Subject: small six-legged walking rover for our sand pit

Hello,

Our university group studies walking that is controlled by several small processors instead of one. We run the experiments in an indoor pit of dry sand and stones, with visitors at the rail, and need a small six-legged walking rover for it. We will build twenty a year.

It should weigh 1 kg and carry a 100 g instrument on its back. It has to step over 40 mm stones, pass over them without touching its belly, and manage crater sides of 10 degrees. 25 mm/s is fast enough. While it takes its normal steps, every part of it must stay inside one of our 400 mm starting squares, and it must pass under a barrier 170 mm above the sand. It never needs to balance on fewer than three feet.

No single processor may run all the joints, and we want a rough reading of the load on each one. The rover should notice a warm person anywhere in a 120 degree arc ahead, and a wall near any of its four corners. One switch on it must make the legs dead while the processors keep running, so that we don't lose our logs.

It runs on 7.4 V, draws 18 W when walking and lasts half an hour on a charge. Our chargers balance two separate 7.4 V packs through one six-pin M8 plug (IEC 61076-2-104). Charging must not mean opening the rover.

A light sheet-metal shop will make it. Its deburring tumbler takes nothing longer than 300 mm. Our students do the assembly and repairs with screwdrivers and hexagon keys, and must be able to take off one leg without disturbing the other five.

Regards,
Walking machines group

---

**What a tripod asks of one leg**

With six legs, three can stand while three step, so no balancing is needed. The hard case is the side with only its middle foot down: that foot carries half the weight. I budget 1.15 kg plus the payload, 12.3 N, so it takes 6.1 N. At the end of a stroke one corner foot takes a third, 4.1 N, if the mass centre lies over the middle hips. The head will pull that forward, so I reckon with 4.1 N for the whole stance.

The 400 mm square would admit a leg of about 115 mm. Standing 27° from plumb, its lever is 52 mm, and a corner lift joint needs 0.21 N m for half the time, or 0.15 N m RMS. A standard 40 g servo gives 0.13 N m without a break. With 88 mm the lever is 40 mm: 0.16 N m, or 0.12 RMS. So the leg is 88 mm from lift axis to foot axis.

The middle lifts need 6.1 N × 40 mm = 0.24 N m, or 0.17 RMS, which a plain servo can't hold. These two get a 55 g metal-geared servo in the same case, good for 0.33 N m steady and 1 N m at stall.

**Two joints a leg**

A third joint would let a foot follow any path, but six more 40 g servos add 240 g. With two, one swinging about an upright axis and one lifting, swing and lift move together so that a planted foot stays on a straight line. The body then rises 1.5 mm in mid-stroke.

Raising a leg from 27° to 75° lifts its sole by 88 × (cos 27° − cos 75°) = 56 mm. The foot also moves 45 mm outward, so it needs free sand beside it. A 40 mm stride every 1.2 s gives 33 mm/s. The lift covers 48° in 0.25 s, or 192°/s, against 315°/s from the slower servo. On a 10° slope the middle swing needs about 1.1 N × 65 mm = 0.07 N m.

**Holding each servo from both ends**

The foot stands 64 mm outside the swing axis, so 6.1 N tips the hip with 0.39 N m. A horn alone would put all of that on the servo's small output bearing. Instead a 3 mm pin runs in a plastic bush opposite each output. The two supports are 40 mm apart and carry about 10 N each; a foot that catches sideways can double that at the pin.

A C-shaped mount of 1.2 mm sheet holds the swing horn above and the pin below. At the lift joint the leg holds the horn, and a yoke reaches from the leg under the servo to the pin. Both pins are M4 screws with a plain journal at the tip, fitted from outside once the joint is in place. The hip can therefore slide in sideways, with 0.5 mm of end float.

Two M2.5 screws join leg and yoke, in clinch nuts, because lock nuts would need a spanner. The nuts are 1.5 mm high and the gap beside the lift servo is 1.4 mm. They therefore sit low on the yoke, 17.7 mm from the lift axis, and pass 0.7 mm outside the servo's corner.

One nylon carrier holds both servos square to each other. Tapered spigots fill their wide ear holes, and the bush seats are reamed in a jig that sits on those spigots, so output and bush line up.

**A thin body under hip loads**

The body is a channel 46 mm wide and 58 mm deep in 0.8 mm 5052 aluminium. A middle foot pushes up 91 mm outside its wall, and the mount's two screws are 31 mm apart, so they pull and push with 6.1 × 91 / 31 = 18 N. A 0.8 mm wall alone would flex. Making the whole channel 1.2 mm adds about 40 g. Three 1.2 mm hoops tie the walls together at the hips for about 15 g, and also hold the nuts for mounts and covers. The end plates' nuts are pressed into tabs of the chassis, and have a shorter shank to suit its 0.8 mm.

The hips stand 145 and 133 mm apart, which keeps neighbouring feet over 70 mm apart, centre to centre, in the walk. Folded boxes between them hold the cells, and windows in the walls let their leads in.

**Legs and feet**

A foot that catches can be pushed sideways as hard as it is loaded. At the leg's largest hole, 65 mm from the sole, that is 6.1 N × 65 mm on 5.2 mm of metal: 114 MPa in 2 mm sheet, but 318 MPa in 1.2 mm, which would yield. The leg is 2 mm 6061-T6. Two rubber pads on a turned axle make a foot 20 mm wide for sand.

**Seeing people and walls**

Five pyroelectric detectors, each behind its own Fresnel lens, stand 31° apart on an arc. Their axes span 124°. One turning sensor would need another drive and would miss people while it looked away. Each corner hip carries an infrared proximity sensor, which swings with it. The receiver's steel can is 12 mm high and would shade one side of a single emitter's field, so an emitter stands on each side of it. At 50 mA, pulsed half the time in bursts of 1 ms, twenty times a second, the four boards add 2 mA.

**Two supplies, four processors**

Three equal leg boards each run four servos and read a shunt in each return. A main board reads the head and has a serial link to each leg board. The charger's two channels suit two supplies: a pair of 1.5 Ah cells for the servos and a pair of 0.25 Ah cells for the logic. The stop switch works a transistor in the servo supply only. All cells charge in place through the M8 socket in the tail plate.

The 5 V sensors have smaller plugs than the leads at cell voltage, so neither fits the other's socket.

**Leads across a turning hip**

Both servo leads rise through a slit eye on the carrier, near the swing axis, and reach the wall in a slack arch. The wall's grommet holes are open at the top, so leads are laid in with their plugs on.

**Twenty a year**

Sheet parts are laser-cut and bent, which needs no special tools. Small ones are tumbled. The chassis is 307 mm long, too long for the tumbler, so its edges are brushed. Clinch nuts beside a bend are pressed in after bending, over a bar that reaches in from the open side. Carriers, sensor housings and bezels are printed in PA12 powder. Pins and axles are turned. Only the foot pads, 240 a year, need a mould. Servos, horns, bushes, lenses, connectors and standoffs are bought.

**Building it, and taking off a leg**

End plates, hoops and mounts go on the chassis first, then boards, cell boxes, the six finished hips, the head on its deck, and the rear cover. To remove a leg, take off the rear cover, and for a front or middle leg the deck with the head too. Then unplug it, undo five screws above and one pin below, and slide the hip out.

**Check against the brief**

- **Mass, 1 kg:** missed. I estimate 1.15 kg; the servos alone are 510 g. The 150 g too much is nearly a quarter of everything else, and I see no cheap cure: can the group accept 1.15 kg?
- **Payload, 100 g:** met on joint torque on level ground. The deck has no fixing for it, so a strap has to go round the body between front and middle hips; it isn't in the model yet.
- **40 mm stones:** met. Soles lift 56 mm and land 80 mm ahead, and the yokes, lowest but for the legs, stand 59 mm above the sand.
- **10° slopes:** to be tested. The tripod leaves about 40 mm round a point over the middle hips, less as the head pulls the mass centre forward, and the slope shifts the mass centre by about 15 mm; grip in sand is unknown.
- **25 mm/s:** met on firm ground, 33 mm/s; slip in sand is to be tested.
- **400 mm square:** met, about 354 × 336 mm in the walk. The first step out of the stance drawn needs about 425 mm of length, so the rover must start in the walk's own stance, which the model doesn't do yet.
- **170 mm barrier:** met, 152 mm in mid-stroke; an instrument on the deck may be 45 mm high.
- **Shared control and load reading:** met, with four processors; the shunts give only a rough force.
- **Warm person in 120°:** the axes span 124°; range and gaps are to be tested.
- **Walls at the corners:** to be tested. Each corner has a receiver and two emitters; their range, and what they miss as the hips swing, are still unknown.
- **Stop switch:** met. There are no brakes, so the body may sink.
- **7.4 V:** met.
- **18 W:** missed on paper, and still to be tested; I expect 2.4 A for the servos and 0.13 A for the logic, which is nearer 19 W. The legs must stand closer to plumb, to shorten the lift joints' levers; measured current has to give the angle, but not below 23°, where a 40 mm stride already swings the hips back 29° of the 30° that the chassis allows. The narrower stance costs margin on slopes.
- **Half an hour:** the servo cells' 11.1 Wh / 17.8 W = 37 min on rated capacity; to be tested.
- **Charging closed, through the M8 plug:** met.
- **One leg off alone:** met, with screwdrivers and hexagon keys.
- **No other tools for assembly:** missed. The panel nuts need small spanners. For the switches, lamp and charge socket, may the students use an 8 mm and a 12 mm spanner?
- **Dry sand:** to be tested. The belly has vents and the servos are only ordinarily closed, so grit is a risk.

Two margins are thin. The corner lifts run near their steady torque, and I estimate peaks of 0.19 N m with the mass centre forward. Walking down a 10° slope loads the front ones more, so their RMS torque there has to be worked out before release. The middle leg board can be asked for 6 A with all its servos stalled, against 5 A steady, so its processor lets go of a servo that stalls for a second.

**Open points**

The model that follows still stands with its legs at 27°, starts walking from the stance drawn and has no payload strap.

- **Leg angle:** it alters no part and can be set on the first rover, but release waits until the current measured there shows that 23° or more brings the draw down to 18 W.
- **Front lifts:** release waits for their RMS torque down a 10° slope.
- **Mass and spanners:** release waits for the group's answers.

design.py (build123d, millimetres) builds the pieces and their assembly, and ends with product, the parts list, where each made piece names the folder of its shop programs. Its other words: bodies: what moves as one, the first standing still; joins: how the copies of a body hold; joints: a tree, each at 0 in the pose drawn; holds_by: the pair that keeps a setting, or hand, or load; cables: drawn only; order: each copy with the way it comes from, and how far; show: about six seconds of the product at work; yearly: how many are made in a year; spec: the ratings, loads, sizes and flows of such a product; drives: what moves each axis; tools: tool points with their payload; balances: it walks, flies, swims or balances. Part 1 of 2:

FILE: design.py
"""Six-legged walking rover: a folded aluminium body, six two-servo hips and an arc of heat sensors."""

import math

from build123d import *


# Skeleton. The nose points to -y. Heights of body and hip pieces count from the lift axes.
HIP_X = 50.5  # swing axes, from the centre line
FRONT_Y, MIDDLE_Y, REAR_Y = -145, 0, 133
LIFT_OUT = 24  # swing axis to lift axis
LEG = 88  # lift axis to the foot's axis
STAND = 27  # legs from plumb, standing
LIFT_RANGE = (0, 90)
SWING_BACK = -30  # the swing servo's ear is then 0.7 from the chassis
FOOT_D = 14
RIDE = LEG * math.cos(math.radians(STAND)) + FOOT_D / 2
# side (+1 left), station, the way its leg faces along y, swing as it stands, furthest swing
HIPS = {
    "front right": (-1, FRONT_Y, -1, 32, 75),
    "front left": (1, FRONT_Y, -1, 72, 75),
    "middle right": (-1, MIDDLE_Y, -1, 32, 50),
    "middle left": (1, MIDDLE_Y, -1, 48, 50),
    "rear right": (-1, REAR_Y, 1, -14, 60),
    "rear left": (1, REAR_Y, 1, -12, 60),
}
CORNERS = [name for name in HIPS if "middle" not in name]  # these carry a proximity sensor
SIDES = (-1, 1)

# Sheet, all bent to an inside radius of one thickness
THIN, SKIN, STOUT = 0.5, 0.8, 1.2  # panels, covers and boxes; chassis; brackets
CLEAR = {1.7: 1.9, 2: 2.2, 2.2: 2.4, 2.5: 2.9}  # clearance hole for each screw
WIDE = {2: 2.4, 2.5: 3.2}  # the same, where a bend's scatter comes in
CLINCH = {2.5: (4.2, 6.3, 1.5), 4: (5.4, 7.9, 2)}  # clinch nuts: hole, body, height
PLATE_SHANK = 0.75  # of the clinch nuts in the chassis's thinner sheet
PILOT = {1.7: 1.3, 2.2: 1.7}  # core hole for each tapping screw
PANEL_HOLE = 6.2  # for an M6 x 0.75 bush

# Standard servo: 40 x 20 case, 25-tooth spline. Heights from the ears' underside.
SERVO_L, SERVO_W, SERVO_UP, SERVO_DOWN = 40.4, 20, 10, 26.7
SERVO_AXIS = 10.1  # output from the nearer end
SERVO_MID = SERVO_L / 2 - SERVO_AXIS
EARS_L, EAR_T, EAR_HOLE, EAR_PITCH, EAR_ACROSS = 54.5, 2.5, 4.4, 49.5, 10
EAR_NEAR, EAR_FAR = EAR_PITCH / 2 - SERVO_MID, EAR_PITCH / 2 + SERVO_MID
COLLAR_D, COLLAR_TOP = 13, 11.6
SPLINE_D, SPLINE_TEETH, SPLINE_TOP = 5.9, 25, 15.4
LEAD_Z, BOOT = 4 - SERVO_DOWN, (1.5, 4.4, 3)  # the lead leaves the near end through a boot
HORN_D, HORN_T, HORN_TOP, HORN_HUB, HORN_FOOT, HORN_CIRCLE = 20, 2, 16.6, 8.3, 12.1, 14

# Hip: x outward, y toward the leg's side, origin on the swing axis
SWING_SEAT = 14.9  # height of the swing servo's ears
LIFT_SEAT = -3.6  # y of the lift servo's ears
SERVO_PLAY = 0.5  # between a servo's case and its carrier
SPINE_IN, SPINE_T = SERVO_W / 2 + SERVO_PLAY, 3
POST_DEEP, POST_R = 6.5, 3
LEAD_NOTCH = (5, 3.5)  # in each near post: boot and lead pass as the servo goes in
SPIGOT_H, SPIGOT_TIP, SPIGOT_BORE, SPIGOT_FLATS = 2, 4, 2.3, 3.9  # fill the ear holes, and so put the output on the bush's axis
EAR_SCREW_L = 8
BUSH_BORE, BUSH_D, BUSH_L, BUSH_FLANGE, BUSH_FLANGE_T = 3, 4.5, 3, 7.5, 0.75
BUSH_SEAT = BUSH_D - 0.1  # as printed; it is reamed H7 in a jig that sits on the spigots
LUG_T, LUG_R = BUSH_L - BUSH_FLANGE_T, 6
LUG_FACE = SERVO_DOWN + SERVO_PLAY + LUG_T  # from the ears' underside
PIN_THREAD, PIN_PITCH = 4, 0.7
PIVOT_HOLE, _, PIVOT_NUT_H = CLINCH[PIN_THREAD]
END_FLOAT = 0.5  # from the bush's flange to the pin's nut: the play with which a hip or yoke slides into place
PIVOT = LUG_FACE + BUSH_FLANGE_T + END_FLOAT + PIVOT_NUT_H  # ears' underside to the sheet that carries the pin
PIN_D, PIN_L, PIN_CHAMFER = 2.94, STOUT + PIVOT_NUT_H + END_FLOAT + BUSH_L, 0.3
PIN_THREAD_END, PIN_RELIEF, PIN_RELIEF_D = STOUT + PIVOT_NUT_H - 0.2, 1.1, 3
PIN_HEAD_D, PIN_HEAD_H, PIN_HEAD_EDGE = 7, 1.8, 1
PIN_KEY, PIN_KEY_DEEP, PIN_KEY_DRILL, PIN_KEY_ROOM = 2, 1.4, 2.05, 0.3  # socket for a 2 mm hexagon key
MOUNT_W, MOUNT_SCREWS, MOUNT_HOLE = 16, (-8, 23), 2.7
EYE_AT, EYE_BORE, EYE_WALL, EYE_H, EYE_SLIT = (-15, -3.5), 6, 1.5, 4, 1.6  # guides both servo leads near the swing axis

# Leg, yoke and foot
LEG_T, LEG_ROOT, LEG_TIP, LEG_TIP_R = 2, 17, 7, 6
LEG_FACE = LIFT_SEAT + HORN_TOP - HORN_T  # its outer face, under the horn's disc
LEG_HOLES = [(29, 8.5), (40, 7.5), (50, 6.5), (59, 5.5), (67, 4.5), (74, 3.5)]  # from the axis, diameter
YOKE_R, YOKE_W, YOKE_EYE = 24.1, 21, 13
YOKE_SCREWS = [(x, -17.2) for x in (-4, 4)]  # so low that their nuts pass 0.7 outside the lift servo's corner
AXLE_HOLE, AXLE_SEAT, AXLE_NECK, AXLE_L = 4, 4.05, 3.1, 18
AXLE_COLLAR_D, AXLE_COLLAR_T, AXLE_LEAD = 5, 0.6, 0.5
BARB_D, BARB_L, BARB_RAMP = 3.9, 1.5, 1
PAD_W, PAD_BORE, PAD_EDGE = 9, 2.8, 1.5

# Body
HALF, BELLY, TOP = 23, -23, 35
NOSE, TAIL = -160, 147
PLATE_HALF, PLATE_LOW, PLATE_CORNER = 31.5, -24, 10
UPPER_SCREW, LOWER_SCREW = (16.5, 25.5), (8.5, -14)
PLATE_SCREWS = [(side * x, z) for x, z in (UPPER_SCREW, LOWER_SCREW) for side in SIDES]
TAB = 5  # metal round each of these screws
HOOP_W, HOOP_LOW, HOOP_PLAY = 10, -13, 0.1
HOOP_NECK, HOOP_LUG = 6, 2  # a lug on each side of a leg's neck lies in a notch of the wall
HOOP_TOP_W = HOOP_NECK + 2 * (STOUT + HOOP_LUG)
HOOP_X = HALF - SKIN - HOOP_PLAY  # outside of its legs
HOOP_RUN = 12  # the rear hoop slides that far back in its notches, under the tail plate's flange
GROMMET_HOLE, GROMMET_BORE, GROMMET_D, GROMMET_LIP = 10, 7, 14, 1.8
GROMMET_BACK, GROMMET_Z = 19, 27  # from the swing axis
GROMMET_MOUTH, MOUTH_FLARE = 8.8, 1  # each hole in the walls is open to the top edge, so a hip's leads are laid in with their plugs on
VENT_X, VENT_W, VENT_L = 5.8, 8, 42  # two slots in the floor under each board
CHARGE_Z, CHARGE_HOLE = -1.5, 10.2  # for an M8 panel socket with an M10 x 0.75 bush
CHARGE_FRONT, CHARGE_BACK, CHARGE_CUP, CHARGE_NUT_H = 8, 7, 3, 2.5
CHARGE_PINS = [*[(1.7 * math.cos(math.radians(a)), 1.7 * math.sin(math.radians(a))) for a in range(-90, 270, 72)], (0, 0)]
SWITCH_X, SWITCH_Z, SWITCH_IN = 9, 13, 5.5  # a second nut holds each that far behind the plate
SWITCH_CASE, SWITCH_LUGS, SWITCH_LUG_L = (13.2, 7.9, 9.7), (-4.7, 0), 4.2
SWITCH_BUSH, SWITCH_PIVOT, SWITCH_THROW, PANEL_NUT_H = 9, 6.9, 25, 2
DECK_HALF, DECK_END, DECK_FLARE = 29, 6, -75
DECK_TOP = TOP + THIN
DECK_SCREWS = [(side * 4.5, FRONT_Y + 9) for side in SIDES]
COVER_FROM, COVER_TO, COVER_HALF, COVER_WING, COVER_RISE = -4, 145, 24, 7, 6
COVER_SLIT = (28, 122, 1.2)  # from, to, width
COVER_X = 11  # its screws
COVER_SCREWS = [(side * COVER_X, y) for y in (MIDDLE_Y, REAR_Y) for side in SIDES]

# Cell boxes between the hips
BOX_X, BOX_ROOF, BOX_FLOOR = 42, 25, 30  # outer wall, slopes of top and bottom
BOX_IN = HALF + 0.3
BOX_HIGH = TOP - 0.6 - (BOX_X - BOX_IN) * math.tan(math.radians(BOX_ROOF))
BOX_LOW = BELLY - THIN + (BOX_X - HALF - THIN) * math.tan(math.radians(BOX_FLOOR))
FRONT_BOX, REAR_BOX = (-53.5, 67), (67, 48)  # middle, length
BOX_EAVE = 9  # the front boxes' roof runs on toward the middle hip
HOOK_LOW, HOOK_NECK, HOOK_RISE, HOOK_DEEP, HOOK_PLAY = 15, 5, 3, 3, 0.5
WINDOW_LOW, WINDOW_HIGH, WINDOW_IN = -18, 28, 4.5
LAMP_Y, LAMP_Z = -26.5, -2.5
SERVO_CELL, LOGIC_CELL, TAPE_T = (52, 34, 8), (32, 20, 5), 2
CELL_Z = 6.5

# Head: five sensors on an arc about HEAD_Y
HEAD_Y, HEAD_STEP, HEAD_FRONT, HEAD_BACK, HEAD_H = -110, 31, 54, 33, 27
HEAD_ANGLES = [HEAD_STEP * k for k in range(-2, 3)]
HEAD_SPREAD = math.tan(math.radians(HEAD_STEP / 2))
HEAD_SCREW_X, HEAD_SCREW_R = 9.7, 46
LENS_D, BEZEL_W, BEZEL_T, LENS_SCREW = 22, 28.4, 1, (11, 10.5)
LENS_SCREWS = [(side * LENS_SCREW[0], end * LENS_SCREW[1]) for side in SIDES for end in SIDES]
LENS_W, LENS_H, LENS_T, LENS_WINDOW = 27, 26, 0.5, 21  # the film is clamped all round between bezel and housing
LENS_SEAT = HEAD_FRONT - BEZEL_T - LENS_T
PYRO_R, PYRO_W, PYRO_H, PYRO_CORNER = 37, 16, 26.6, 1  # its board
PYRO_LEAD = (0, -10.5)
SLOT_PLAY = 0.3  # on each side of a board

# Boards
BOARD_W, BOARD_CORNER, BOARD_T, SMALL_BOARD_T = 38, 2, 1.2, 1
BOARD_HOLE, STANDOFF_X, STANDOFF_H = 2.4, 15.5, 8
BOARD_Z = BELLY + SKIN + STANDOFF_H
LEG_BOARD_L, POWER_BOARD_L, MAIN_BOARD_L = 56, 52, 60
LEG_STANDOFFS, POWER_STANDOFFS, MAIN_STANDOFFS = (-24.5, 24.5), (-22.5, 22.5), (-26.5, 12)  # along each board
BOARDS = {"front": (-125.5, LEG_STANDOFFS), "power": (-71, POWER_STANDOFFS), "middle": (-16.5, LEG_STANDOFFS), "main": (43, MAIN_STANDOFFS), "rear": (103.5, LEG_STANDOFFS)}
PROX_W, PROX_H, PROX_LOW = 18, 24, 31
PROX_HOLE = (0, EAR_FAR - PROX_LOW - PROX_H / 2)
CAN, CAN_H, CAN_AT = 12, 12, (0, 2.2)
EMITTER, EMITTER_X = (1.6, 3.2, 1.1), 7.5  # one on each side of the can
PROX_LEAD = (0, 9.8)
CLAMP_W, CLAMP_T, CLAMP_REACH, CLAMP_GROOVE = 5, 2.5, 4.5, (2.2, 1.3)  # presses that lead to the board
# Keyed connectors: length, width, height of the socket, height with its plug
# The 5 V sensors have the small ones (JST ZH, 1.5 pitch), which don't mate with the 7.4 V links and charge leads (JST PH, 2 pitch)
CONNECTORS = {
    "servo": (7.6, 5.8, 3.2, 16), "power": (7.9, 8.5, 3.2, 16.5), "cell": (10.2, 5.2, 10.7, 17),
    "two": (5.9, 4.5, 6, 8), "three": (7.9, 4.5, 6, 8), "four": (9.9, 4.5, 6, 8),
    "small three": (6, 3.5, 4.5, 5.6), "small four": (7.5, 3.5, 4.5, 5.6),
}
# Their solder tails: number, pitch, y of the row, length, hole in the board
TAILS = {
    "servo": (3, 2.54, 0, 3.5, 1.2), "power": (2, 3.96, 0.55, 3.7, 1.7), "cell": (2, 5, 0, 3, 1.8),
    **{kind: (count, 2, 0.55, 3.4, 0.75) for count, kind in enumerate(("two", "three", "four"), 2)},
    **{kind: (count, 1.5, 0.45, 2.7, 0.73) for count, kind in enumerate(("small three", "small four"), 3)},
}
# Sockets on each board: kind, x, y, turn. A leg board's all lie toward one end, which is clear of the hoop.
LEG_SOCKETS = {
    "feed": ("power", -4, -22, 0), "link": ("four", 6.5, -24, 0),
    "swing left": ("servo", 15, -15.5, 90), "lift left": ("servo", 15, -6, 90), "proximity left": ("small four", 15.5, 4, 90),
    "swing right": ("servo", -15, -15.5, 270), "lift right": ("servo", -15, -6, 270), "proximity right": ("small four", -15.5, 4, 270),
}
POWER_SOCKETS = {
    "cell left": ("cell", 15, 12, 270), "cell right": ("cell", -15, 12, 90), "switch": ("two", 15.5, 0, 90), "charge": ("three", 7.5, 22, 0),
    "front": ("power", 0, -20, 0), "middle": ("power", 13, -12, 90), "rear": ("power", -13, -12, 270), "lamp": ("two", -15.5, 0, 270),
}
MAIN_SOCKETS = {
    **{f"pyro {k}": ("small three", x, y, 0) for k, (x, y) in enumerate([(-10, -19.5), (-5, -26), (0, -19.5), (5, -26), (10, -19.5)])},
    "front": ("four", -15.5, -9, 270), "middle": ("four", 15.5, -9, 90), "rear": ("four", -3.5, 26, 0),
    "cell left": ("two", 15.5, 19, 90), "cell right": ("two", -15.5, 19, 270), "switch": ("two", 6.5, 26, 0), "charge": ("three", -14, 26, 0),
}

UP = (Align.CENTER, Align.CENTER, Align.MIN)
DOWN = (Align.CENTER, Align.CENTER, Align.MAX)


def folded(line, t):
    """Section of a bent sheet. line: its outer face, turning left at each bend."""
    outer = [Vector(p) for p in line]
    lefts = [Vector(a.Y - b.Y, b.X - a.X).normalized() for a, b in zip(outer, outer[1:])]
    inner = [p + (m + n) * t / (1 + m.dot(n)) for p, m, n in zip(outer, [lefts[0], *lefts], [*lefts, lefts[-1]])]
    with BuildSketch() as section:
        with BuildLine():
            FilletPolyline(outer, radius=2 * t)
            FilletPolyline(inner, radius=t)
            Line(outer[0], inner[0])
            Line(outer[-1], inner[-1])
        make_face()
    return section.sketch


def outline(points):
    """A polygon that keeps its place and faces up, whichever way its points run."""
    area = sum(a[0] * b[1] - b[0] * a[1] for a, b in zip(points, [*points[1:], points[0]]))
    with BuildSketch() as sketch:
        Polygon(*(points if area > 0 else points[::-1]), align=None)
    return sketch.sketch


def both_sides(half):
    """Points on the +x side, and their mirror images."""
    return [*half, *[(-x, y) for x, y in reversed(half)]]


def head_point(angle, x, r):
    """A point of the sensor that looks along angle, from the head's centre."""
    a = math.radians(angle)
    return (r * math.sin(a) + x * math.cos(a), x * math.sin(a) - r * math.cos(a))


def head_arc(r):
    """The corners of the five facets at radius r, from right to left."""
    return [head_point(HEAD_ANGLES[0], -r * HEAD_SPREAD, r), *[head_point(a, r * HEAD_SPREAD, r) for a in HEAD_ANGLES]]


def tails(kind):
    count, pitch, row, *_ = TAILS[kind]
    return [((k - (count - 1) / 2) * pitch, row) for k in range(count)]


HEAD_SCREWS = [head_point(a, side * HEAD_SCREW_X, HEAD_SCREW_R) for a in HEAD_ANGLES for side in SIDES]
STANDOFFS = [y + along for y, pair in BOARDS.values() for along in pair]
BOX_SCREWS = [y for y in STANDOFFS if any(abs(y - middle) < length / 2 for middle, length in (FRONT_BOX, REAR_BOX))]  # these standoffs carry a box too
FLOOR_SCREWS = [y for y in STANDOFFS if y not in BOX_SCREWS]
STATIONS = sorted({(y, way) for _, y, way, *_ in HIPS.values()})


# ---------------------------------------------------------------- body


def make_chassis():
    (upper_x, upper_z), (lower_x, lower_z) = UPPER_SCREW, LOWER_SCREW
    edge = TOP - GROMMET_Z
    mouth = outline(both_sides([(GROMMET_MOUTH / 2, 0), (GROMMET_MOUTH / 2, edge - 3 * MOUTH_FLARE), (GROMMET_MOUTH / 2 + MOUTH_FLARE, edge)]))
    with BuildPart() as chassis:
        channel = folded([(-HALF, TOP), (-HALF, BELLY), (HALF, BELLY), (HALF, TOP)], SKIN)
        extrude(Plane.XZ.offset(-NOSE - 2 * SKIN) * channel, TAIL - NOSE - 4 * SKIN, dir=(0, 1, 0))
        # Tabs for the end plates, bent in from the walls and up from the floor
        wall_tab = folded([(HALF, -TAB), (HALF, 0), (upper_x - TAB, 0)], SKIN)
        floor_tab = folded([(-TAB, BELLY), (0, BELLY), (0, lower_z + TAB)], SKIN)
        for end in (Pos(0, NOSE) * Rot(0, 0, 180), Pos(0, TAIL)):
            for flip in (0, 180):
                extrude(end * Pos(0, 0, upper_z) * Rot(0, flip, 0) * wall_tab, TAB, dir=(0, 0, 1), both=True)
            extrude(end * (Plane.YZ * floor_tab), lower_x + TAB, dir=(1, 0, 0), both=True)
        with BuildSketch(Plane.XZ):
            with Locations(*PLATE_SCREWS):
                Circle(CLINCH[2.5][0] / 2)
        extrude(amount=-NOSE + 1, both=True, mode=Mode.SUBTRACT)
        with BuildSketch(Plane.YZ):
            for y, way in STATIONS:
                with Locations(*[(y, z) for z in MOUNT_SCREWS]):
                    Circle(CLEAR[2.5] / 2)
                with Locations((y - way * GROMMET_BACK, GROMMET_Z)):
                    Circle(GROMMET_HOLE / 2)
                    add(mouth)
                with Locations((y + HOOP_TOP_W / 2 + HOOP_PLAY, TOP - STOUT)):
                    Rectangle(HOOP_TOP_W + 2 * HOOP_PLAY + HOOP_RUN * (y == REAR_Y), STOUT, align=(Align.MAX, Align.MIN))
            for y, length in (FRONT_BOX, REAR_BOX):  # a window and two slots behind each box
                with Locations((y, (WINDOW_LOW + WINDOW_HIGH) / 2)):
                    RectangleRounded(length - 2 * WINDOW_IN, WINDOW_HIGH - WINDOW_LOW, 6)
                with Locations(*[(y + end * (length - THIN) / 2, HOOK_LOW + HOOK_NECK + HOOK_PLAY) for end in SIDES]):
                    Rectangle(THIN + 2 * HOOK_PLAY, HOOK_NECK + HOOK_RISE + 3 * HOOK_PLAY, align=(Align.CENTER, Align.MAX))
        extrude(amount=HALF + 1, both=True, mode=Mode.SUBTRACT)
        with BuildSketch(Plane.XY.offset(BELLY)):
            with Locations(*[(side * STANDOFF_X, y) for side in SIDES for y in STANDOFFS]):
                Circle(WIDE[2] / 2)
            with Locations(*[(side * VENT_X, y) for side in SIDES for y, _ in BOARDS.values()]):
                SlotOverall(VENT_L, VENT_W, rotation=90)
        extrude(amount=SKIN, mode=Mode.SUBTRACT)
    return chassis.part


def hoop_screws(tongue):
    return [(x, y - FRONT_Y) for x, y in DECK_SCREWS] if tongue else [(side * COVER_X, 0) for side in SIDES]


def make_hoop(tongue=False):
    """Ties the chassis's walls together at a pair of hips, and hangs in their notches by four lugs"""
    screws, root, neck_low, hole = hoop_screws(tongue), HOOP_X - 3 * STOUT, TOP - 4 * STOUT, CLINCH[2.5][0]
    leg = [(HOOP_NECK / 2, neck_low), (HOOP_W / 2, neck_low - 2), (HOOP_W / 2, HOOP_LOW)]
    with BuildPart() as hoop:
        extrude(Plane.XZ * folded([(HOOP_X, neck_low), (HOOP_X, TOP), (-HOOP_X, TOP), (-HOOP_X, neck_low)], STOUT), HOOP_NECK / 2, dir=(0, 1, 0), both=True)
        for side in SIDES:
            extrude(Plane.YZ.offset(side * HOOP_X) * outline(both_sides(leg)), STOUT, dir=(-side, 0, 0))
        with BuildSketch(Plane.XY.offset(TOP - STOUT)):
            Rectangle(2 * root, HOOP_TOP_W)
            with GridLocations(0, HOOP_TOP_W - HOOP_LUG, 1, 2):
                Rectangle(2 * HALF, HOOP_LUG)
            if tongue:
                x, y = screws[1]
                with Locations((0, y)):
                    SlotCenterToCenter(2 * x, HOOP_W)
                    Rectangle(2 * x + HOOP_W, y, align=(Align.CENTER, Align.MAX))
        extrude(amount=STOUT)
        with Locations(*[(sx, sy, TOP) for sx, sy in screws]):
            Hole(hole / 2, STOUT)
        with BuildSketch(Plane.YZ):
            with Locations(*[(0, z) for z in MOUNT_SCREWS]):
                Circle(hole / 2)
        extrude(amount=HALF, both=True, mode=Mode.SUBTRACT)
    return hoop.part


def end_plate_outline(top):
    with BuildSketch() as plate:
        add(outline(both_sides([(PLATE_HALF - PLATE_CORNER, PLATE_LOW), (PLATE_HALF, PLATE_LOW + PLATE_CORNER), (PLATE_HALF, top)])))
        fillet(plate.vertices(), 1.5)
        with Locations(*PLATE_SCREWS):
            Circle(WIDE[2.5] / 2, mode=Mode.SUBTRACT)
    return plate.sketch


def make_nose_plate():
    with BuildPart() as plate:
        extrude(end_plate_outline(TOP - THIN), THIN)
    return plate.part


def make_tail_plate():
    """Its flange lies on the rear hoop, under the cover's spacers"""
    reach = REAR_Y - HOOP_W / 2 - TAIL
    with BuildPart() as plate:
        extrude(Plane.XZ * end_plate_outline(DECK_TOP - 2 * THIN), THIN, dir=(0, 1, 0))
        extrude(Plane.YZ * folded([(THIN, TOP - TAB), (THIN, DECK_TOP), (reach, DECK_TOP)], THIN), HALF - 2, dir=(1, 0, 0), both=True)
        with Locations(*[(side * COVER_X, REAR_Y - TAIL, DECK_TOP) for side in SIDES]):
            Hole(WIDE[2.5] / 2, THIN)
        with BuildSketch(Plane.XZ):
            with Locations(*[(side * SWITCH_X, SWITCH_Z) for side in SIDES]):
                Circle(PANEL_HOLE / 2)
            with Locations((0, CHARGE_Z)):
                Circle(CHARGE_HOLE / 2)
        extrude(amount=-THIN, mode=Mode.SUBTRACT)
    return plate.part


def make_deck():
    """The front cover, which flares out to carry the head. Origin at the head's centre."""
    waist = both_sides([(DECK_HALF, DECK_FLARE - HEAD_Y), (DECK_HALF, DECK_END - HEAD_Y)])
    with BuildPart() as deck:
        with BuildSketch() as plan:
            add(outline([*head_arc(HEAD_FRONT), *waist]))
            fillet(plan.vertices(), 2)
            Circle(GROMMET_HOLE / 2, mode=Mode.SUBTRACT)
            with Locations(*HEAD_SCREWS):
                Circle(CLEAR[2.2] / 2, mode=Mode.SUBTRACT)
            with Locations(*[(x, y - HEAD_Y) for x, y in DECK_SCREWS + COVER_SCREWS[:2]]):
                Circle(WIDE[2.5] / 2, mode=Mode.SUBTRACT)
        extrude(amount=THIN)
    return deck.part


def make_rear_cover():
    slit_from, slit_to, slit_w = COVER_SLIT
    with BuildPart() as cover:
        roof = folded(both_sides([(COVER_HALF + COVER_WING, THIN - COVER_WING), (COVER_HALF, THIN)]), THIN)
        extrude(Plane.XZ.offset(-COVER_FROM) * roof, COVER_TO - COVER_FROM, dir=(0, 1, 0))
        with BuildSketch():
            with Locations(*COVER_SCREWS):
                Circle(WIDE[2.5] / 2)
            with Locations((0, (slit_from + slit_to) / 2)):
                SlotOverall(slit_to - slit_from, slit_w, rotation=90)
        extrude(amount=THIN, mode=Mode.SUBTRACT)
    return cover.part


def cell_box(middle, length, eave=0):
    """A box for the left side: it hooks into the wall and is screwed under the belly."""
    roof, floor = math.radians(BOX_ROOF), math.radians(BOX_FLOOR)
    root, low, high = BOX_X - 2 * THIN, BOX_LOW + 0.7, BOX_HIGH - 0.7
    inside, neck = HALF - SKIN - 0.1, HOOK_LOW + HOOK_NECK
    section = [(STANDOFF_X - 5, BELLY - THIN), (HALF + THIN, BELLY - THIN), (BOX_X, BOX_LOW), (BOX_X, BOX_HIGH), (BOX_IN, TOP - 0.6)]
    hook = [(BOX_IN, neck), (inside, neck), (inside - 0.3, neck + HOOK_RISE), (inside - HOOK_DEEP, neck + HOOK_RISE), (inside - HOOK_DEEP, HOOK_LOW), (BOX_IN, HOOK_LOW)]
    flap = [(root, low), (root, high), (BOX_IN, high + (root - BOX_IN) * math.tan(roof)), *hook, (BOX_IN, low - (root - BOX_IN) * math.tan(floor))]
    with BuildPart() as box:
        extrude(Plane.XZ * folded(section, THIN), length / 2 - 2 * THIN, dir=(0, 1, 0), both=True)
        corner = folded([(BOX_X, length / 2 - 5), (BOX_X, length / 2), (root - 1, length / 2)], THIN)
        for end, flip in ((1, 0), (-1, 180)):
            extrude(Pos(0, 0, (low + high) / 2) * Rot(flip, 0, 0) * corner, (high - low) / 2, dir=(0, 0, 1), both=True)
            extrude(Plane.XZ.offset(-end * length / 2) * outline(flap), THIN, dir=(0, -end, 0))
        if eave:
            slope, edge = (BOX_X - BOX_IN) / math.cos(roof), length / 2 - 2 * THIN
            with BuildSketch(Plane((BOX_X, 0, BOX_HIGH), (-math.cos(roof), 0, math.sin(roof)), (-math.sin(roof), 0, -math.cos(roof)))):
                add(outline([(2, edge), (slope, edge), (slope, edge + eave), (eave, edge + eave)]))
            extrude(amount=THIN)
        with Locations(*[(STANDOFF_X, y - middle, BELLY) for y in BOX_SCREWS if abs(y - middle) < length / 2]):
            Hole(WIDE[2] / 2, THIN)
    return box.part


def make_rear_box():
    return cell_box(*REAR_BOX)


def make_left_front_box():
    return cell_box(*FRONT_BOX, BOX_EAVE)


def make_right_front_box():
    with BuildPart() as box:
        mirror(make_left_front_box(), about=Plane.YZ)
        with BuildSketch(Plane.YZ.offset(-BOX_X)):
            with Locations((LAMP_Y - FRONT_BOX[0], LAMP_Z)):
                Circle(PANEL_HOLE / 2)
        extrude(amount=THIN, mode=Mode.SUBTRACT)
    return box.part


def make_cell_tape(cell):
    """Double-sided foam tape, which keeps the whole pouch off the metal"""
    with BuildPart() as tape:
        with BuildSketch():
            RectangleRounded(cell[0] + 1, cell[1] + 1, 1)
        extrude(amount=TAPE_T)
    return tape.part


# ---------------------------------------------------------------- head


def make_sensor_housing():
    """Looks along +y from the head's centre. The lens lies on its front wall, and the board slides into its slots."""
    half = lambda r: r * HEAD_SPREAD - 0.5
    board_front, wall = PYRO_R + SMALL_BOARD_T + 2 * SLOT_PLAY, 1.2
    lip, board_lip = LENS_D / 2 + 0.3, PYRO_W / 2 - 1.2
    room = [
        (board_lip, HEAD_BACK + wall), (board_lip, PYRO_R), (PYRO_W / 2 + SLOT_PLAY, PYRO_R), (PYRO_W / 2 + SLOT_PLAY, board_front), (board_lip, board_front),
        (board_lip, board_front + 1), (half(board_front + 2) - wall, board_front + 2), (lip, HEAD_SCREW_R + 1), (lip, LENS_SEAT - wall),
    ]
    screws = [(side * HEAD_SCREW_X, HEAD_SCREW_R) for side in SIDES]
    front = Plane((0, LENS_SEAT, HEAD_H / 2), (-1, 0, 0), (0, 1, 0))
    with BuildPart() as housing:
        with BuildSketch() as plan:
            add(outline(both_sides([(half(HEAD_BACK), HEAD_BACK), (half(LENS_SEAT), LENS_SEAT)])))
            fillet(plan.vertices(), 0.8)
            add(outline(both_sides(room)), mode=Mode.SUBTRACT)
            with Locations(*screws):
                Circle(2.3)
        extrude(amount=HEAD_H)
        with BuildSketch(front):  # bosses for the lens's screws
            with Locations(*LENS_SCREWS):
                Circle(2)
            Rectangle(2 * lip + 1, HEAD_H, mode=Mode.INTERSECT)
        extrude(amount=HEAD_SCREW_R - LENS_SEAT)
        with Locations(front):
            Hole(LENS_WINDOW / 2, wall)
            with Locations(*LENS_SCREWS):
                Hole(PILOT[1.7] / 2, 4.3)
        with Locations(*[Location((x, y, z), (flip, 0, 0)) for x, y in screws for z, flip in ((HEAD_H, 0), (0, 180))]):
            Cylinder(PILOT[2.2] / 2, 7, align=DOWN, mode=Mode.SUBTRACT)
        with Locations((0, HEAD_BACK, 0)):
            Box(4, 3 * wall, 5, align=UP, mode=Mode.SUBTRACT)  # way out for the lead
    return housing.part


def make_lens_bezel():
    """The face of a sensor: a raised ring round the lens, and a screw in each corner."""
    with BuildPart() as bezel:
        with BuildSketch():
            RectangleRounded(BEZEL_W, HEAD_H - 0.4, 0.8)
            with Locations(*LENS_SCREWS):
                Circle(CLEAR[1.7] / 2, mode=Mode.SUBTRACT)
        extrude(amount=BEZEL_T)
        with Locations((0, 0, BEZEL_T)):
            Cone(LENS_D / 2 + 1.8, LENS_D / 2 + 1.2, 0.7, align=UP)
        Hole(LENS_D / 2)
    return bezel.part


def make_head_plate():
    with BuildPart() as plate:
        with BuildSketch() as plan:
            add(outline([*head_arc(HEAD_FRONT), *head_arc(HEAD_BACK)[::-1]]))
            fillet(plan.vertices(), 1)
            with Locations(*HEAD_SCREWS):
                Circle(CLEAR[2.2] / 2, mode=Mode.SUBTRACT)
        extrude(amount=THIN)
    return plate.part


# ---------------------------------------------------------------- hip and leg


def make_hip_mount():
    """Origin on the swing axis. The horn hangs under the upper tongue, the pin's nut sits in the lower."""
    upper, lower, back = SWING_SEAT + HORN_TOP, SWING_SEAT - PIVOT, HALF - HIP_X
    with BuildPart() as mount:
        section = folded([(0, upper + STOUT), (back, upper + STOUT), (back, lower - STOUT), (0, lower - STOUT)], STOUT)
        extrude(Plane.XZ * section, MOUNT_W / 2, dir=(0, 1, 0), both=True)
        with BuildSketch(Plane.XY.offset(upper)):
            Circle(HORN_D / 2)
        extrude(amount=STOUT)
        with BuildSketch(Plane.XY.offset(lower)):
            Circle(MOUNT_W / 2)
        extrude(amount=-STOUT)
        with Locations((0, 0, upper + STOUT)):
            Hole(6.5 / 2, STOUT)  # for the head of the horn's centre screw
            with PolarLocations(HORN_CIRCLE / 2, 4, 45):
                Hole(CLEAR[2] / 2, STOUT)
        with Locations((0, 0, lower)):
            Hole(PIVOT_HOLE / 2, STOUT)
        with BuildSketch(Plane.YZ.offset(back)):
            with Locations(*[(0, z) for z in MOUNT_SCREWS]):
                Circle(MOUNT_HOLE / 2)
            with Locations((0, sum(MOUNT_SCREWS) / 2)):
                SlotOverall(21, 9, rotation=90)
        extrude(amount=STOUT, mode=Mode.SUBTRACT)
    return mount.part


def ear_post(near, far, hole, toward):
    """Outline of a post under a servo's ear: from the spine at near to beyond the far screw. toward: the way from its holes to the case."""
    case = hole + toward * (EAR_PITCH / 2 - SERVO_L / 2 - SERVO_PLAY)
    with BuildSketch() as post:
        add(outline([(near, case), (far, case), (far, hole - toward * POST_R), (near, hole - toward * POST_R)]))
        corners = [v for v in post.vertices() if abs(v.X - far) < 0.01 and abs(v.Y - case) > 0.01]
        fillet(corners, POST_R)
    return post.sketch


def ear_spigot(flats):
    """Tapers up into an ear's hole. The far pair have flats, which leave play along the case only."""
    with BuildPart() as spigot:
        Cone(EAR_HOLE / 2, SPIGOT_TIP / 2, SPIGOT_H, align=UP)
        if flats:
            Box(SPIGOT_FLATS, 2 * EAR_HOLE, SPIGOT_H, align=UP, mode=Mode.INTERSECT)
        Hole(SPIGOT_BORE / 2)
    return spigot.part


def make_hip_carrier():
    """Holds the two servos square to each other, with a bush opposite each output."""
    spine_out, reach = SPINE_IN + SPINE_T, EAR_ACROSS / 2 + POST_R
    floor, back = SWING_SEAT - LUG_FACE, LIFT_SEAT - LUG_FACE
    post_low, post_back = SWING_SEAT - POST_DEEP, LIFT_SEAT - POST_DEEP
    spine = [
        (back, -LUG_R), (post_back - 4, -LUG_R - 2), (post_back, -EAR_NEAR - POST_R), (LIFT_SEAT, -EAR_NEAR - POST_R), (LUG_R, floor), (LUG_R, 0),
        (EAR_NEAR, post_low), (EAR_NEAR, SWING_SEAT), (LUG_R, SWING_SEAT), (LIFT_SEAT, SWING_SEAT + SERVO_UP), (LIFT_SEAT, EAR_FAR + POST_R),
        (post_back, EAR_FAR + POST_R), (post_back - 4, SWING_SEAT + 4), (back + 4, SWING_SEAT), (-EAR_FAR - POST_R, SWING_SEAT), (-EAR_FAR - POST_R, post_low),
    ]
    seats = Plane((0, 0, SWING_SEAT), (0, 1, 0), (0, 0, 1)), Plane((LIFT_OUT, LIFT_SEAT, 0), (0, 0, -1), (0, 1, 0))
    spigots = {EAR_NEAR: ear_spigot(flats=False), -EAR_FAR: ear_spigot(flats=True)}
    with BuildPart() as carrier:
        with BuildSketch(Plane.YZ.offset(SPINE_IN)):
            add(outline(spine))
            with Locations((-22, 4)):
                RectangleRounded(17, 13, 4, mode=Mode.SUBTRACT)
            with Locations((-3.5, 3)):
                SlotOverall(26, 10, rotation=90, mode=Mode.SUBTRACT)
        extrude(amount=SPINE_T)
        # Posts under the swing servo's ears and behind the lift servo's
        for y, toward in ((EAR_NEAR, -1), (-EAR_FAR, 1)):
            extrude(Plane.XY.offset(post_low) * ear_post(SPINE_IN, -reach, y, toward), POST_DEEP, dir=(0, 0, 1))
        for z, toward in ((-EAR_NEAR, 1), (EAR_FAR, -1)):
            extrude(Plane.XZ.offset(-post_back) * ear_post(spine_out, LIFT_OUT + reach, z, toward), POST_DEEP, dir=(0, 1, 0))
        # For each servo: four screw holes with their spigots, and the notch for its lead
        for seat in seats:
            for x, spigot in spigots.items():
                with Locations(*[seat.location * Pos(x, side * EAR_ACROSS / 2) for side in SIDES]):
                    Hole(PILOT[2.2] / 2, POST_DEEP)
                    add(spigot)
            with BuildSketch(seat):
                with Locations((SERVO_AXIS + SERVO_PLAY, 0)):
                    RectangleRounded(2 * LEAD_NOTCH[1], LEAD_NOTCH[0], 1)
            extrude(amount=-POST_DEEP, mode=Mode.SUBTRACT)
        with Locations(Location((LIFT_OUT, LIFT_SEAT, EAR_FAR), (-90, 0, 0))):
            Hole(PILOT[2.2] / 2, POST_DEEP)  # for the proximity board
        # An arm from the near post, with a slit eye for the leads
        with BuildSketch(Plane.XY.offset(post_low)):
            case = SERVO_AXIS + SERVO_PLAY
            add(outline([(-EAR_ACROSS / 2 - 2.5, case), (-SPINE_IN, case), (-SPINE_IN, EYE_AT[1]), (-SPINE_IN - SPINE_T, EYE_AT[1]), (-SPINE_IN - SPINE_T, case), (-reach, EAR_NEAR), (-EAR_ACROSS / 2 - 2.5, EAR_NEAR)]))
            with Locations(EYE_AT):
                Circle(EYE_BORE / 2 + EYE_WALL)
                Circle(EYE_BORE / 2, mode=Mode.SUBTRACT)
                Rectangle(EYE_BORE, EYE_SLIT, align=(Align.MAX, Align.CENTER), mode=Mode.SUBTRACT)
        extrude(amount=EYE_H)
        # A lug behind each servo, with the H7 seat of a 3 x 4.5 flanged bush; the pin's nut keeps the bush in
        for face, spine_x in ((Plane.XY.offset(floor), SPINE_IN), (Plane((LIFT_OUT, back, 0), (-1, 0, 0), (0, 1, 0)), LIFT_OUT - spine_out)):
            with BuildSketch(face):
                Circle(LUG_R)
                Rectangle(spine_x, 2 * LUG_R, align=(Align.MIN, Align.CENTER))
            extrude(amount=LUG_T)
            with Locations(face):
                Cylinder(BUSH_SEAT / 2, LUG_T, align=UP, mode=Mode.SUBTRACT)
                Cone(BUSH_SEAT / 2 + 0.3, BUSH_SEAT / 2, 0.3, align=UP, mode=Mode.SUBTRACT)
    return carrier.part


def make_mirrored_hip_carrier():
    with BuildPart() as carrier:
        mirror(make_hip_carrier(), about=Plane.XZ)
    return carrier.part


def make_pivot_pin():
    """A screw with a plain journal at its tip: it goes in last, from outside, through a clinch nut into a 3 mm bush"""
    thread, journal, relief, head = PIN_THREAD / 2, PIN_D / 2, PIN_RELIEF_D / 2, PIN_HEAD_D / 2
    with BuildPart() as pin:
        with BuildSketch(Plane.XZ):
            add(outline([
                (0, -PIN_HEAD_H), (head - PIN_HEAD_EDGE, -PIN_HEAD_H), (head, PIN_HEAD_EDGE - PIN_HEAD_H), (head, 0), (relief, 0), (relief, PIN_RELIEF), (thread, PIN_RELIEF),
                (thread, PIN_THREAD_END), (journal, PIN_THREAD_END + thread - journal), (journal, PIN_L - PIN_CHAMFER), (journal - PIN_CHAMFER, PIN_L), (0, PIN_L),
            ]))
        revolve(axis=Axis.Z)
        with BuildSketch(Plane.XY.offset(-PIN_HEAD_H)):
            RegularPolygon(PIN_KEY / 2, 6, major_radius=False)
        extrude(amount=PIN_KEY_DEEP, mode=Mode.SUBTRACT)
        with Locations((0, 0, -PIN_HEAD_H)):
            Cylinder(PIN_KEY_DRILL / 2, PIN_KEY_DEEP + PIN_KEY_ROOM, align=UP, mode=Mode.SUBTRACT)
        with Locations((0, 0, PIN_KEY_DEEP + PIN_KEY_ROOM - PIN_HEAD_H)):
            Cone(PIN_KEY_DRILL / 2, 0, PIN_KEY_DRILL / 2 * math.tan(math.radians(20)), align=UP, mode=Mode.SUBTRACT)  # the drill's point
    return pin.part


def make_leg():
    with BuildPart() as leg:
        with BuildSketch():
            add(outline(both_sides([(LEG_TIP / 2, -LEG), (LEG_ROOT / 2, 0)])))
            Circle(HORN_D / 2)
            Circle(HORN_HUB / 2 + 0.1, mode=Mode.SUBTRACT)  # pilot on the horn's hub
            with Locations((0, -LEG)):
                Circle(LEG_TIP_R)
                Circle(AXLE_HOLE / 2, mode=Mode.SUBTRACT)
            with PolarLocations(HORN_CIRCLE / 2, 4):
                Circle(2 / 2, mode=Mode.SUBTRACT)
            with Locations(*YOKE_SCREWS):
                Circle(WIDE[2.5] / 2, mode=Mode.SUBTRACT)
            for down, d in LEG_HOLES:
                with Locations((0, -down)):
                    Circle(d / 2, mode=Mode.SUBTRACT)
        extrude(amount=LEG_T)
    return leg.part


def make_yoke():
    """Reaches from the leg, under the lift servo, to the pin behind it. The lift axis is y."""
    front, back, bend = LEG_FACE - LEG_T, LIFT_SEAT - PIVOT - STOUT, 3 * STOUT - YOKE_R
    lip = YOKE_SCREWS[0][1] + 5
    with BuildPart() as yoke:
        extrude(Plane.YZ * folded([(back, bend), (back, -YOKE_R), (front, -YOKE_R), (front, bend)], STOUT), YOKE_W / 2, dir=(1, 0, 0), both=True)
        with BuildSketch(Plane.XZ.offset(-back)):
            add(outline(both_sides([(YOKE_W / 2, bend), (YOKE_EYE / 2, 0)])))
            Circle(YOKE_EYE / 2)
            Circle(PIVOT_HOLE / 2, mode=Mode.SUBTRACT)
        extrude(amount=-STOUT)
        with BuildSketch(Plane.XZ.offset(-front)) as flange:
            add(outline(both_sides([(YOKE_W / 2, bend), (LEG_ROOT / 2 - 1, lip)])))
            fillet(flange.vertices().group_by(Axis.Y)[-1], 2)
            with Locations(*YOKE_SCREWS):
                Circle(CLINCH[2.5][0] / 2, mode=Mode.SUBTRACT)
        extrude(amount=STOUT)
    return yoke.part


def make_foot_axle():
    """Pressed into the leg up to its collar; a barb at each end keeps a pad on"""
    end, seat, neck = AXLE_L / 2, LEG_T / 2, AXLE_NECK / 2
    barb = [(neck, end - BARB_L), (BARB_D / 2, end - BARB_L), (BARB_D / 2, end - BARB_RAMP), (neck, end), (0, end)]
    middle = [
        (neck, -seat - AXLE_LEAD), (BARB_D / 2, -seat - AXLE_LEAD), (AXLE_SEAT / 2, -seat), (AXLE_SEAT / 2, seat),
        (AXLE_COLLAR_D / 2, seat), (AXLE_COLLAR_D / 2, seat + AXLE_COLLAR_T), (neck, seat + AXLE_COLLAR_T),
    ]
    with BuildPart() as axle:
        with BuildSketch(Plane.XZ):
            add(outline([*[(r, -z) for r, z in reversed(barb)], *middle, *barb]))
        revolve(axis=Axis.Z)
    return axle.part


def make_foot_pad():
    shoulder = (AXLE_L - LEG_T) / 2 - BARB_L - 0.3
    with BuildPart() as pad:
        Cylinder(FOOT_D / 2, PAD_W, align=UP)
        fillet(pad.edges().filter_by(GeomType.CIRCLE), PAD_EDGE)
        with Locations((0, 0, PAD_W)):
            CounterBoreHole(PAD_BORE / 2, BARB_D / 2 + 0.15, PAD_W - shoulder, PAD_W)  # for the barb
        Cone(AXLE_COLLAR_D / 2 + 0.9, PAD_BORE / 2, 1.5, align=UP, mode=Mode.SUBTRACT)  # lead-in, clear of the axle's collar
    return pad.part


def make_lead_clamp():
    """Lies under the proximity board's screw, and takes the pull off the lead's solder joints"""
    with BuildPart() as clamp:
        with BuildSketch():
            with Locations((0, CLAMP_REACH / 2)):
                RectangleRounded(CLAMP_W, CLAMP_REACH + CLAMP_W, 1)
            Circle(CLEAR[2.2] / 2, mode=Mode.SUBTRACT)
        extrude(amount=CLAMP_T)
        with Locations((0, CLAMP_REACH)):
            Box(CLAMP_W, *CLAMP_GROOVE, align=UP, mode=Mode.SUBTRACT)
    return clamp.part


# ---------------------------------------------------------------- circuit boards


def body_board(length, standoffs, sockets):
    with BuildPart() as board:
        with BuildSketch():
            RectangleRounded(BOARD_W, length, BOARD_CORNER)
            with Locations(*[(side * STANDOFF_X, y) for side in SIDES for y in standoffs]):
                Circle(BOARD_HOLE / 2, mode=Mode.SUBTRACT)
            for kind, x, y, turn in sockets.values():
                with Locations(*[Pos(x, y) * Rot(0, 0, turn) * Pos(*tail) for tail in tails(kind)]):
                    Circle(TAILS[kind][4] / 2, mode=Mode.SUBTRACT)
        extrude(amount=BOARD_T)
    return board.part


def make_leg_board():
    return body_board(LEG_BOARD_L, LEG_STANDOFFS, LEG_SOCKETS)


def make_power_board():
    return body_board(POWER_BOARD_L, POWER_STANDOFFS, POWER_SOCKETS)


def make_main_board():
    return body_board(MAIN_BOARD_L, MAIN_STANDOFFS, MAIN_SOCKETS)


def make_proximity_board():
    with BuildPart() as board:
        with BuildSketch():
            RectangleRounded(PROX_W, PROX_H, BOARD_CORNER)
            with Locations(PROX_HOLE):
                Circle(BOARD_HOLE / 2, mode=Mode.SUBTRACT)
        extrude(amount=SMALL_BOARD_T)
    return board.part


def make_pyro_board():
    with BuildPart() as board:
        with BuildSketch():
            RectangleRounded(PYRO_W, PYRO_H, PYRO_CORNER)
        extrude(amount=SMALL_BOARD_T)
    return board.part


# ---------------------------------------------------------------- bought parts


def spline(play=0):
    with BuildSketch() as teeth:
        add(outline([((r := SPLINE_D / 2 + play - 0.3 * (k % 2)) * math.cos(a := math.pi * k / SPLINE_TEETH), r * math.sin(a)) for k in range(2 * SPLINE_TEETH)]))
    return teeth.sketch


def make_servo_case():
    with BuildPart() as case:
        with Locations((-SERVO_MID, 0, -SERVO_DOWN)):
            Box(SERVO_L, SERVO_W, SERVO_UP + SERVO_DOWN, align=UP)
        fillet(case.edges().filter_by(Axis.Z), 1)
        for z in (4.9, -17.5):  # seams between lid, middle and floor
            with BuildSketch(Plane.XY.offset(z)):
                with Locations((-SERVO_MID, 0)):
                    Rectangle(SERVO_L + 1, SERVO_W + 1)
                    RectangleRounded(SERVO_L - 0.5, SERVO_W - 0.5, 0.75, mode=Mode.SUBTRACT)
            extrude(amount=0.25, mode=Mode.SUBTRACT)
        with BuildSketch():
            with Locations((-SERVO_MID, 0)):
                RectangleRounded(EARS_L, SERVO_W, 1.6)
                with GridLocations(EAR_PITCH, EAR_ACROSS, 2, 2):
                    Circle(EAR_HOLE / 2, mode=Mode.SUBTRACT)
        extrude(amount=EAR_T)
        with BuildSketch(Plane.XY.offset(SERVO_UP)):
            Circle(COLLAR_D / 2)
            with Locations((-8, 0)):
                Circle(5)
        extrude(amount=COLLAR_TOP - SERVO_UP)
        with Locations((0, 0, COLLAR_TOP)):
            Hole(SPLINE_D / 2 + 0.05, 2)
        with Locations((SERVO_AXIS, 0, LEAD_Z)):
            Box(*BOOT, align=(Align.MIN, Align.CENTER, Align.CENTER))
    return case.part


def make_servo_output():
    with BuildPart() as output:
        with Locations((0, 0, COLLAR_TOP - 2)):
            Cylinder(SPLINE_D / 2, 2.4, align=UP)
        extrude(Plane.XY.offset(SPLINE_TOP) * spline(), SPLINE_TOP - COLLAR_TOP, dir=(0, 0, -1))
        with Locations((0, 0, SPLINE_TOP)):
            Hole(3 / 2, 4.8)
    return output.part


def make_servo_horn():
    """Sold as a plain disc; the four plain and four M2 holes are drilled in a jig before it is fitted"""
    with BuildPart() as horn:
        with Locations((0, 0, HORN_TOP)):
            Cylinder(HORN_D / 2, HORN_T, align=DOWN)
            chamfer(horn.edges().sort_by(Axis.Z)[-1], 0.5)
            Cylinder(HORN_HUB / 2, HORN_TOP - HORN_FOOT, align=DOWN)
            Hole(3.2 / 2)
            with PolarLocations(HORN_CIRCLE / 2, 4):
                Hole(CLEAR[2] / 2)
            with PolarLocations(HORN_CIRCLE / 2, 4, 45):
                Hole(2 / 2)
        extrude(Plane.XY.offset(HORN_FOOT) * spline(0.02), SPLINE_TOP - HORN_FOOT, dir=(0, 0, 1), mode=Mode.SUBTRACT)
    return horn.part


def make_bush():
    with BuildPart() as bush:
        Cylinder(BUSH_D / 2, BUSH_L - BUSH_FLANGE_T, align=DOWN)
        chamfer(bush.edges().sort_by(Axis.Z)[0], 0.3)
        Cylinder(BUSH_FLANGE / 2, BUSH_FLANGE_T, align=UP)
        Hole(BUSH_BORE / 2 + 0.01)
    return bush.part


def make_grommet():
    """Split along one side: it is opened and clipped round leads that already have their plugs."""
    with BuildPart() as grommet:
        with Locations((0, 0, GROMMET_LIP / 2), (0, 0, -SKIN - GROMMET_LIP / 2)):
            Cylinder(GROMMET_D / 2, GROMMET_LIP)
        fillet(grommet.edges().filter_by(GeomType.CIRCLE), 0.7)
        Cylinder(GROMMET_HOLE / 2, SKIN, align=DOWN)
        Hole(GROMMET_BORE / 2)
        Box(0.2, GROMMET_D, GROMMET_D, align=(Align.CENTER, Align.MIN, Align.CENTER), mode=Mode.SUBTRACT)
    return grommet.part


def make_lens():
    """Fresnel lens of thin polyethylene, punched for its screws before it is fitted; its grooves face inward and are left off"""
    with BuildPart() as lens:
        Box(LENS_W, LENS_H, LENS_T, align=UP)
        with Locations(*LENS_SCREWS):
            Hole(CLEAR[1.7] / 2)
    return lens.part


def make_pyro_detector():
    """TO-5 can with its filter window."""
    with BuildPart() as can:
        Cylinder(9.2 / 2, 0.5, align=UP)
        Cylinder(8.2 / 2, 4.5, align=UP)
        with Locations((0, 0, 4.5)):
            Box(4, 3, 0.3, align=DOWN, mode=Mode.SUBTRACT)
    return can.part


def make_infrared_receiver():
    with BuildPart() as can:
        Box(CAN, CAN, CAN_H, align=UP)
        fillet(can.edges().group_by(Axis.Z)[-1] + can.edges().filter_by(Axis.Z), 0.6)
        with Locations((0, 0, CAN_H)):
            Hole(2.5, 1)
    return can.part


def make_infrared_emitter():
    """Surface-mounted, with a flat window that throws its light wide"""
    with BuildPart() as emitter:
        Box(*EMITTER, align=UP)
    return emitter.part


def make_connector(kind):
    """A keyed socket with its plug in it, as one piece: only the socket is soldered, and the plug pulls out"""
    (length, width, socket, high), (*_, tail, hole) = CONNECTORS[kind], TAILS[kind]
    with BuildPart() as connector:
        Box(length, width, socket, align=UP)
        with Locations((0, 0.3 - width / 2, 0)):
            Box(length / 2, 0.6, 0.7 * high, align=UP)  # the key
        Box(length - 0.8, width - 1, high, align=UP)
        with Locations(*tails(kind)):
            Cylinder(hole / 2 - 0.1, tail, align=DOWN)
    return connector.part


def make_charge_socket():
    """M8 panel socket with six female contacts (IEC 61076-2-104); shell, insert and contacts are one piece"""
    with BuildPart() as socket:
        with Locations((0, 0, -CHARGE_BACK)):
            Cylinder(10 / 2, CHARGE_BACK + CHARGE_FRONT, align=UP)
        chamfer(socket.edges().sort_by(Axis.Z)[-1], 0.4)
        Cylinder(13 / 2, 2, align=DOWN)
        with Locations((0, 0, 1)):
            Cylinder(8 / 2, CHARGE_FRONT, align=UP, mode=Mode.SUBTRACT)
            Cylinder(5.4 / 2, CHARGE_FRONT - 1.5, align=UP)
            with Locations((0, 5.4 / 2)):
                Box(0.9, 0.7, CHARGE_FRONT, align=UP, mode=Mode.SUBTRACT)  # the keyway
            with Locations(*CHARGE_PINS):
                Cylinder(0.7 / 2, CHARGE_FRONT, align=UP, mode=Mode.SUBTRACT)
        with Locations(*[(x, y, -CHARGE_BACK) for x, y in CHARGE_PINS]):
            Cylinder(1 / 2, CHARGE_CUP, align=DOWN)
    return socket.part


def make_cell(size):
    """A pouch cell; its protection board and leads are at +x."""
    length, width, thick = size
    with BuildPart() as cell:
        Box(length, width, thick, align=UP)
        fillet(cell.edges().filter_by(Axis.X), 1)
        with Locations((length / 2, 0, thick)):
            Box(8, width, 1.2, mode=Mode.SUBTRACT)  # the board lies on the sealed edge
    return cell.part


def make_switch_body():
    with BuildPart() as body:
        Box(*SWITCH_CASE, align=DOWN)
        Cylinder(3, SWITCH_BUSH, align=UP)
        with Locations((0, 0, SWITCH_BUSH)):
            Hole(2.2, SWITCH_BUSH - SWITCH_PIVOT + 2.15)
        with Locations(*[(x, 0, -SWITCH_CASE[2]) for x in SWITCH_LUGS]):
            Box(0.8, 2, SWITCH_LUG_L, align=DOWN)
    return body.part


def make_switch_lever():
    with BuildPart() as lever:
        Sphere(2.15)
        Cone(1, 1.5, 12.6, align=UP)
        fillet(lever.edges().sort_by(Axis.Z)[-1], 1)
    return lever.part

def make_lamp():
    with BuildPart() as lamp:
        Cylinder(3, 8, align=DOWN)
        Cone(4, 3.4, 1.2, align=UP)
        Cylinder(2.5, 3.5, align=UP)
        fillet(lamp.edges().sort_by(Axis.Z)[-1], 2)
    return lamp.part


def threaded_hexagon(d, across, high):
    """A thin panel nut, or a standoff that is tapped right through."""
    with BuildPart() as nut:
        with BuildSketch():
            RegularPolygon(across / 2, 6, major_radius=False)
            Circle(d / 2, mode=Mode.SUBTRACT)
        extrude(amount=high)
    return nut.part


def make_spacer():
    with BuildPart() as spacer:
        Cylinder(6 / 2, COVER_RISE, align=UP)
        Hole(3.2 / 2)
    return spacer.part


def make_clinch_nut(d, shank=0.9):
    hole, body, high = CLINCH[d]
    with BuildPart() as nut:
        Cylinder(body / 2, high, align=UP)
        Cylinder(hole / 2, shank, align=DOWN)
        Hole(d / 2)
    return nut.part


def make_screw(d, length, head_d, head_h, point=False):
    with BuildPart() as screw:
        tip = [(0.1 * d, -length), (d / 2, 0.8 * d - length)] if point else [(0.38 * d, -length), (d / 2, 0.12 * d - length)]
        with BuildSketch(Plane.XZ):
            with BuildLine():
                Polyline((0, head_h), (0, -length), *tip, (d / 2, 0), (head_d / 2, 0), (head_d / 2, 0.3 * head_h))
                ThreePointArc((head_d / 2, 0.3 * head_h), (0.4 * head_d, 0.75 * head_h), (0.25 * head_d, head_h))
                Line((0.25 * head_d, head_h), (0, head_h))
            make_face()
        revolve(axis=Axis.Z)
        with Locations((0, 0, head_h)):
            Box(0.45 * head_d, 0.12 * head_d, head_h, mode=Mode.SUBTRACT)
            Box(0.12 * head_d, 0.45 * head_d, head_h, mode=Mode.SUBTRACT)
    return screw.part


def make_ear_screw():
    """Its washer is part of its head, and covers the ear's wide hole."""
    with BuildPart() as screw:
        Cylinder(6.5 / 2, 0.5, align=UP)
        with Locations((0, 0, 0.5)):
            add(make_screw(2.2, EAR_SCREW_L + 0.5, 4, 1.3))
    return screw.part


# ---------------------------------------------------------------- places

BODY = Pos(0, 0, RIDE)
HEAD = BODY * Pos(0, HEAD_Y, DECK_TOP)
FLIP = Rot(180, 0, 0)
TO_BACK, TO_FRONT = Rot(-90, 0, 0), Rot(90, 0, 0)  # z to +y, z to -y
FACING = Location(Plane((0, 0, 0), (-1, 0, 0), (0, 1, 0)))  # an upright board that looks along +y
ON_END = Location(Plane((0, LIFT_SEAT, 0), (0, 0, -1), (0, 1, 0)))  # the lift servo, output low
EAR_SCREWS = [Pos(x, side * EAR_ACROSS / 2, EAR_T) for x in (EAR_NEAR, -EAR_FAR) for side in SIDES]


def outward(side):
    return Rot(0, 90 * side, 0)


def hand(name):
    side, _, way, *_ = HIPS[name]
    return side * way


def mount_at(name):
    side, y, *_ = HIPS[name]
    return BODY * Pos(side * HIP_X, y) * Rot(0, 0, 90 - 90 * side)


def hip_at(name):
    return mount_at(name) * Rot(0, 0, hand(name) * HIPS[name][3])


def handed(name):
    """Turns +y to the side that carries the leg."""
    return Rot(0, 0, 90 - 90 * hand(name))


def lift_at(name):
    return hip_at(name) * Pos(LIFT_OUT, 0) * handed(name)


def leg_at(name):
    return hip_at(name) * Pos(LIFT_OUT, 0) * Rot(0, -STAND, 0) * handed(name)


def swing_servo_at(name, frame=hip_at):
    return frame(name) * handed(name) * Pos(0, 0, SWING_SEAT) * Rot(0, 0, 90)


def lift_servo_at(name, frame=lift_at):
    return frame(name) * ON_END


def foot_at(name):
    return leg_at(name) * Pos(0, LEG_FACE - LEG_T / 2, -LEG) * TO_BACK


def proximity_at(name):
    return lift_at(name) * Pos(0, LIFT_SEAT - POST_DEEP - SMALL_BOARD_T, PROX_LOW + PROX_H / 2) * FACING


def clamp_at(name):
    """Behind the board, turned so that its groove leads down and outward."""
    return proximity_at(name) * Pos(*PROX_HOLE) * Rot(0, 180, 0) * Rot(0, 0, -45 * hand(name))


def grommet_at(name):
    side, y, way, *_ = HIPS[name]
    return BODY * Pos(side * HALF, y - way * GROMMET_BACK, GROMMET_Z) * outward(side)


def sensor_at(angle):
    return HEAD * Rot(0, 0, 180 + angle)


def pyro_at(angle):
    return sensor_at(angle) * Pos(0, PYRO_R + SLOT_PLAY, PYRO_H / 2) * FACING


def lens_at(angle):
    return sensor_at(angle) * Pos(0, LENS_SEAT, HEAD_H / 2) * FACING


def board_at(name):
    """The front leg board is turned end for end, which brings its sockets out from under the hoop."""
    return BODY * Pos(0, BOARDS[name][0], BOARD_Z) * Rot(0, 0, 180 * (name == "front"))


def box_wall_at(side, y):
    """On the inner face of a box: z inward, x to the rear."""
    return BODY * Location(Plane((side * (BOX_X - THIN), y, CELL_Z), (0, 1, 0), (-side, 0, 0)))


def switch_at(side):
    """The right-hand switch stops the servos; the left-hand one is the logic's."""
    return BODY * Location(Plane((side * SWITCH_X, TAIL - SWITCH_IN, SWITCH_Z), (0, 0, 1), (0, 1, 0)))


SERVO_CELL_Y = FRONT_BOX[0] - (FRONT_BOX[1] - SERVO_CELL[0]) / 2 + 2
LOGIC_CELL_Y = REAR_BOX[0] - 5
LAMP_AT = BODY * Pos(-BOX_X, LAMP_Y, LAMP_Z) * outward(-1)
CHARGE_AT = BODY * Pos(0, TAIL, CHARGE_Z) * FACING
HOOPS = {"Front hoop-1": FRONT_Y, "Hoop-1": MIDDLE_Y, "Hoop-2": REAR_Y}
HOOP_NUTS = [
    BODY * Pos(0, y) * place for y in HOOPS.values() for place in (
        *[Pos(*at, TOP - STOUT) * FLIP for at in hoop_screws(y == FRONT_Y)],
        *[Pos(side * (HOOP_X - STOUT), 0, z) * outward(-side) for side in SIDES for z in MOUNT_SCREWS])
]
PLATE_PLACES = [BODY * Pos(x, y, z) * turn for y, turn in ((NOSE, TO_FRONT), (TAIL, TO_BACK)) for x, z in PLATE_SCREWS]
PANEL_NUTS = [*[switch_at(side) * Pos(0, 0, SWITCH_IN + z) for z in (-PANEL_NUT_H, THIN) for side in SIDES], LAMP_AT * Pos(0, 0, -THIN) * FLIP]
HIP_SERVOS = [(name, at, horn_frame) for name in HIPS for at, horn_frame in ((swing_servo_at, mount_at), (lift_servo_at, leg_at))]
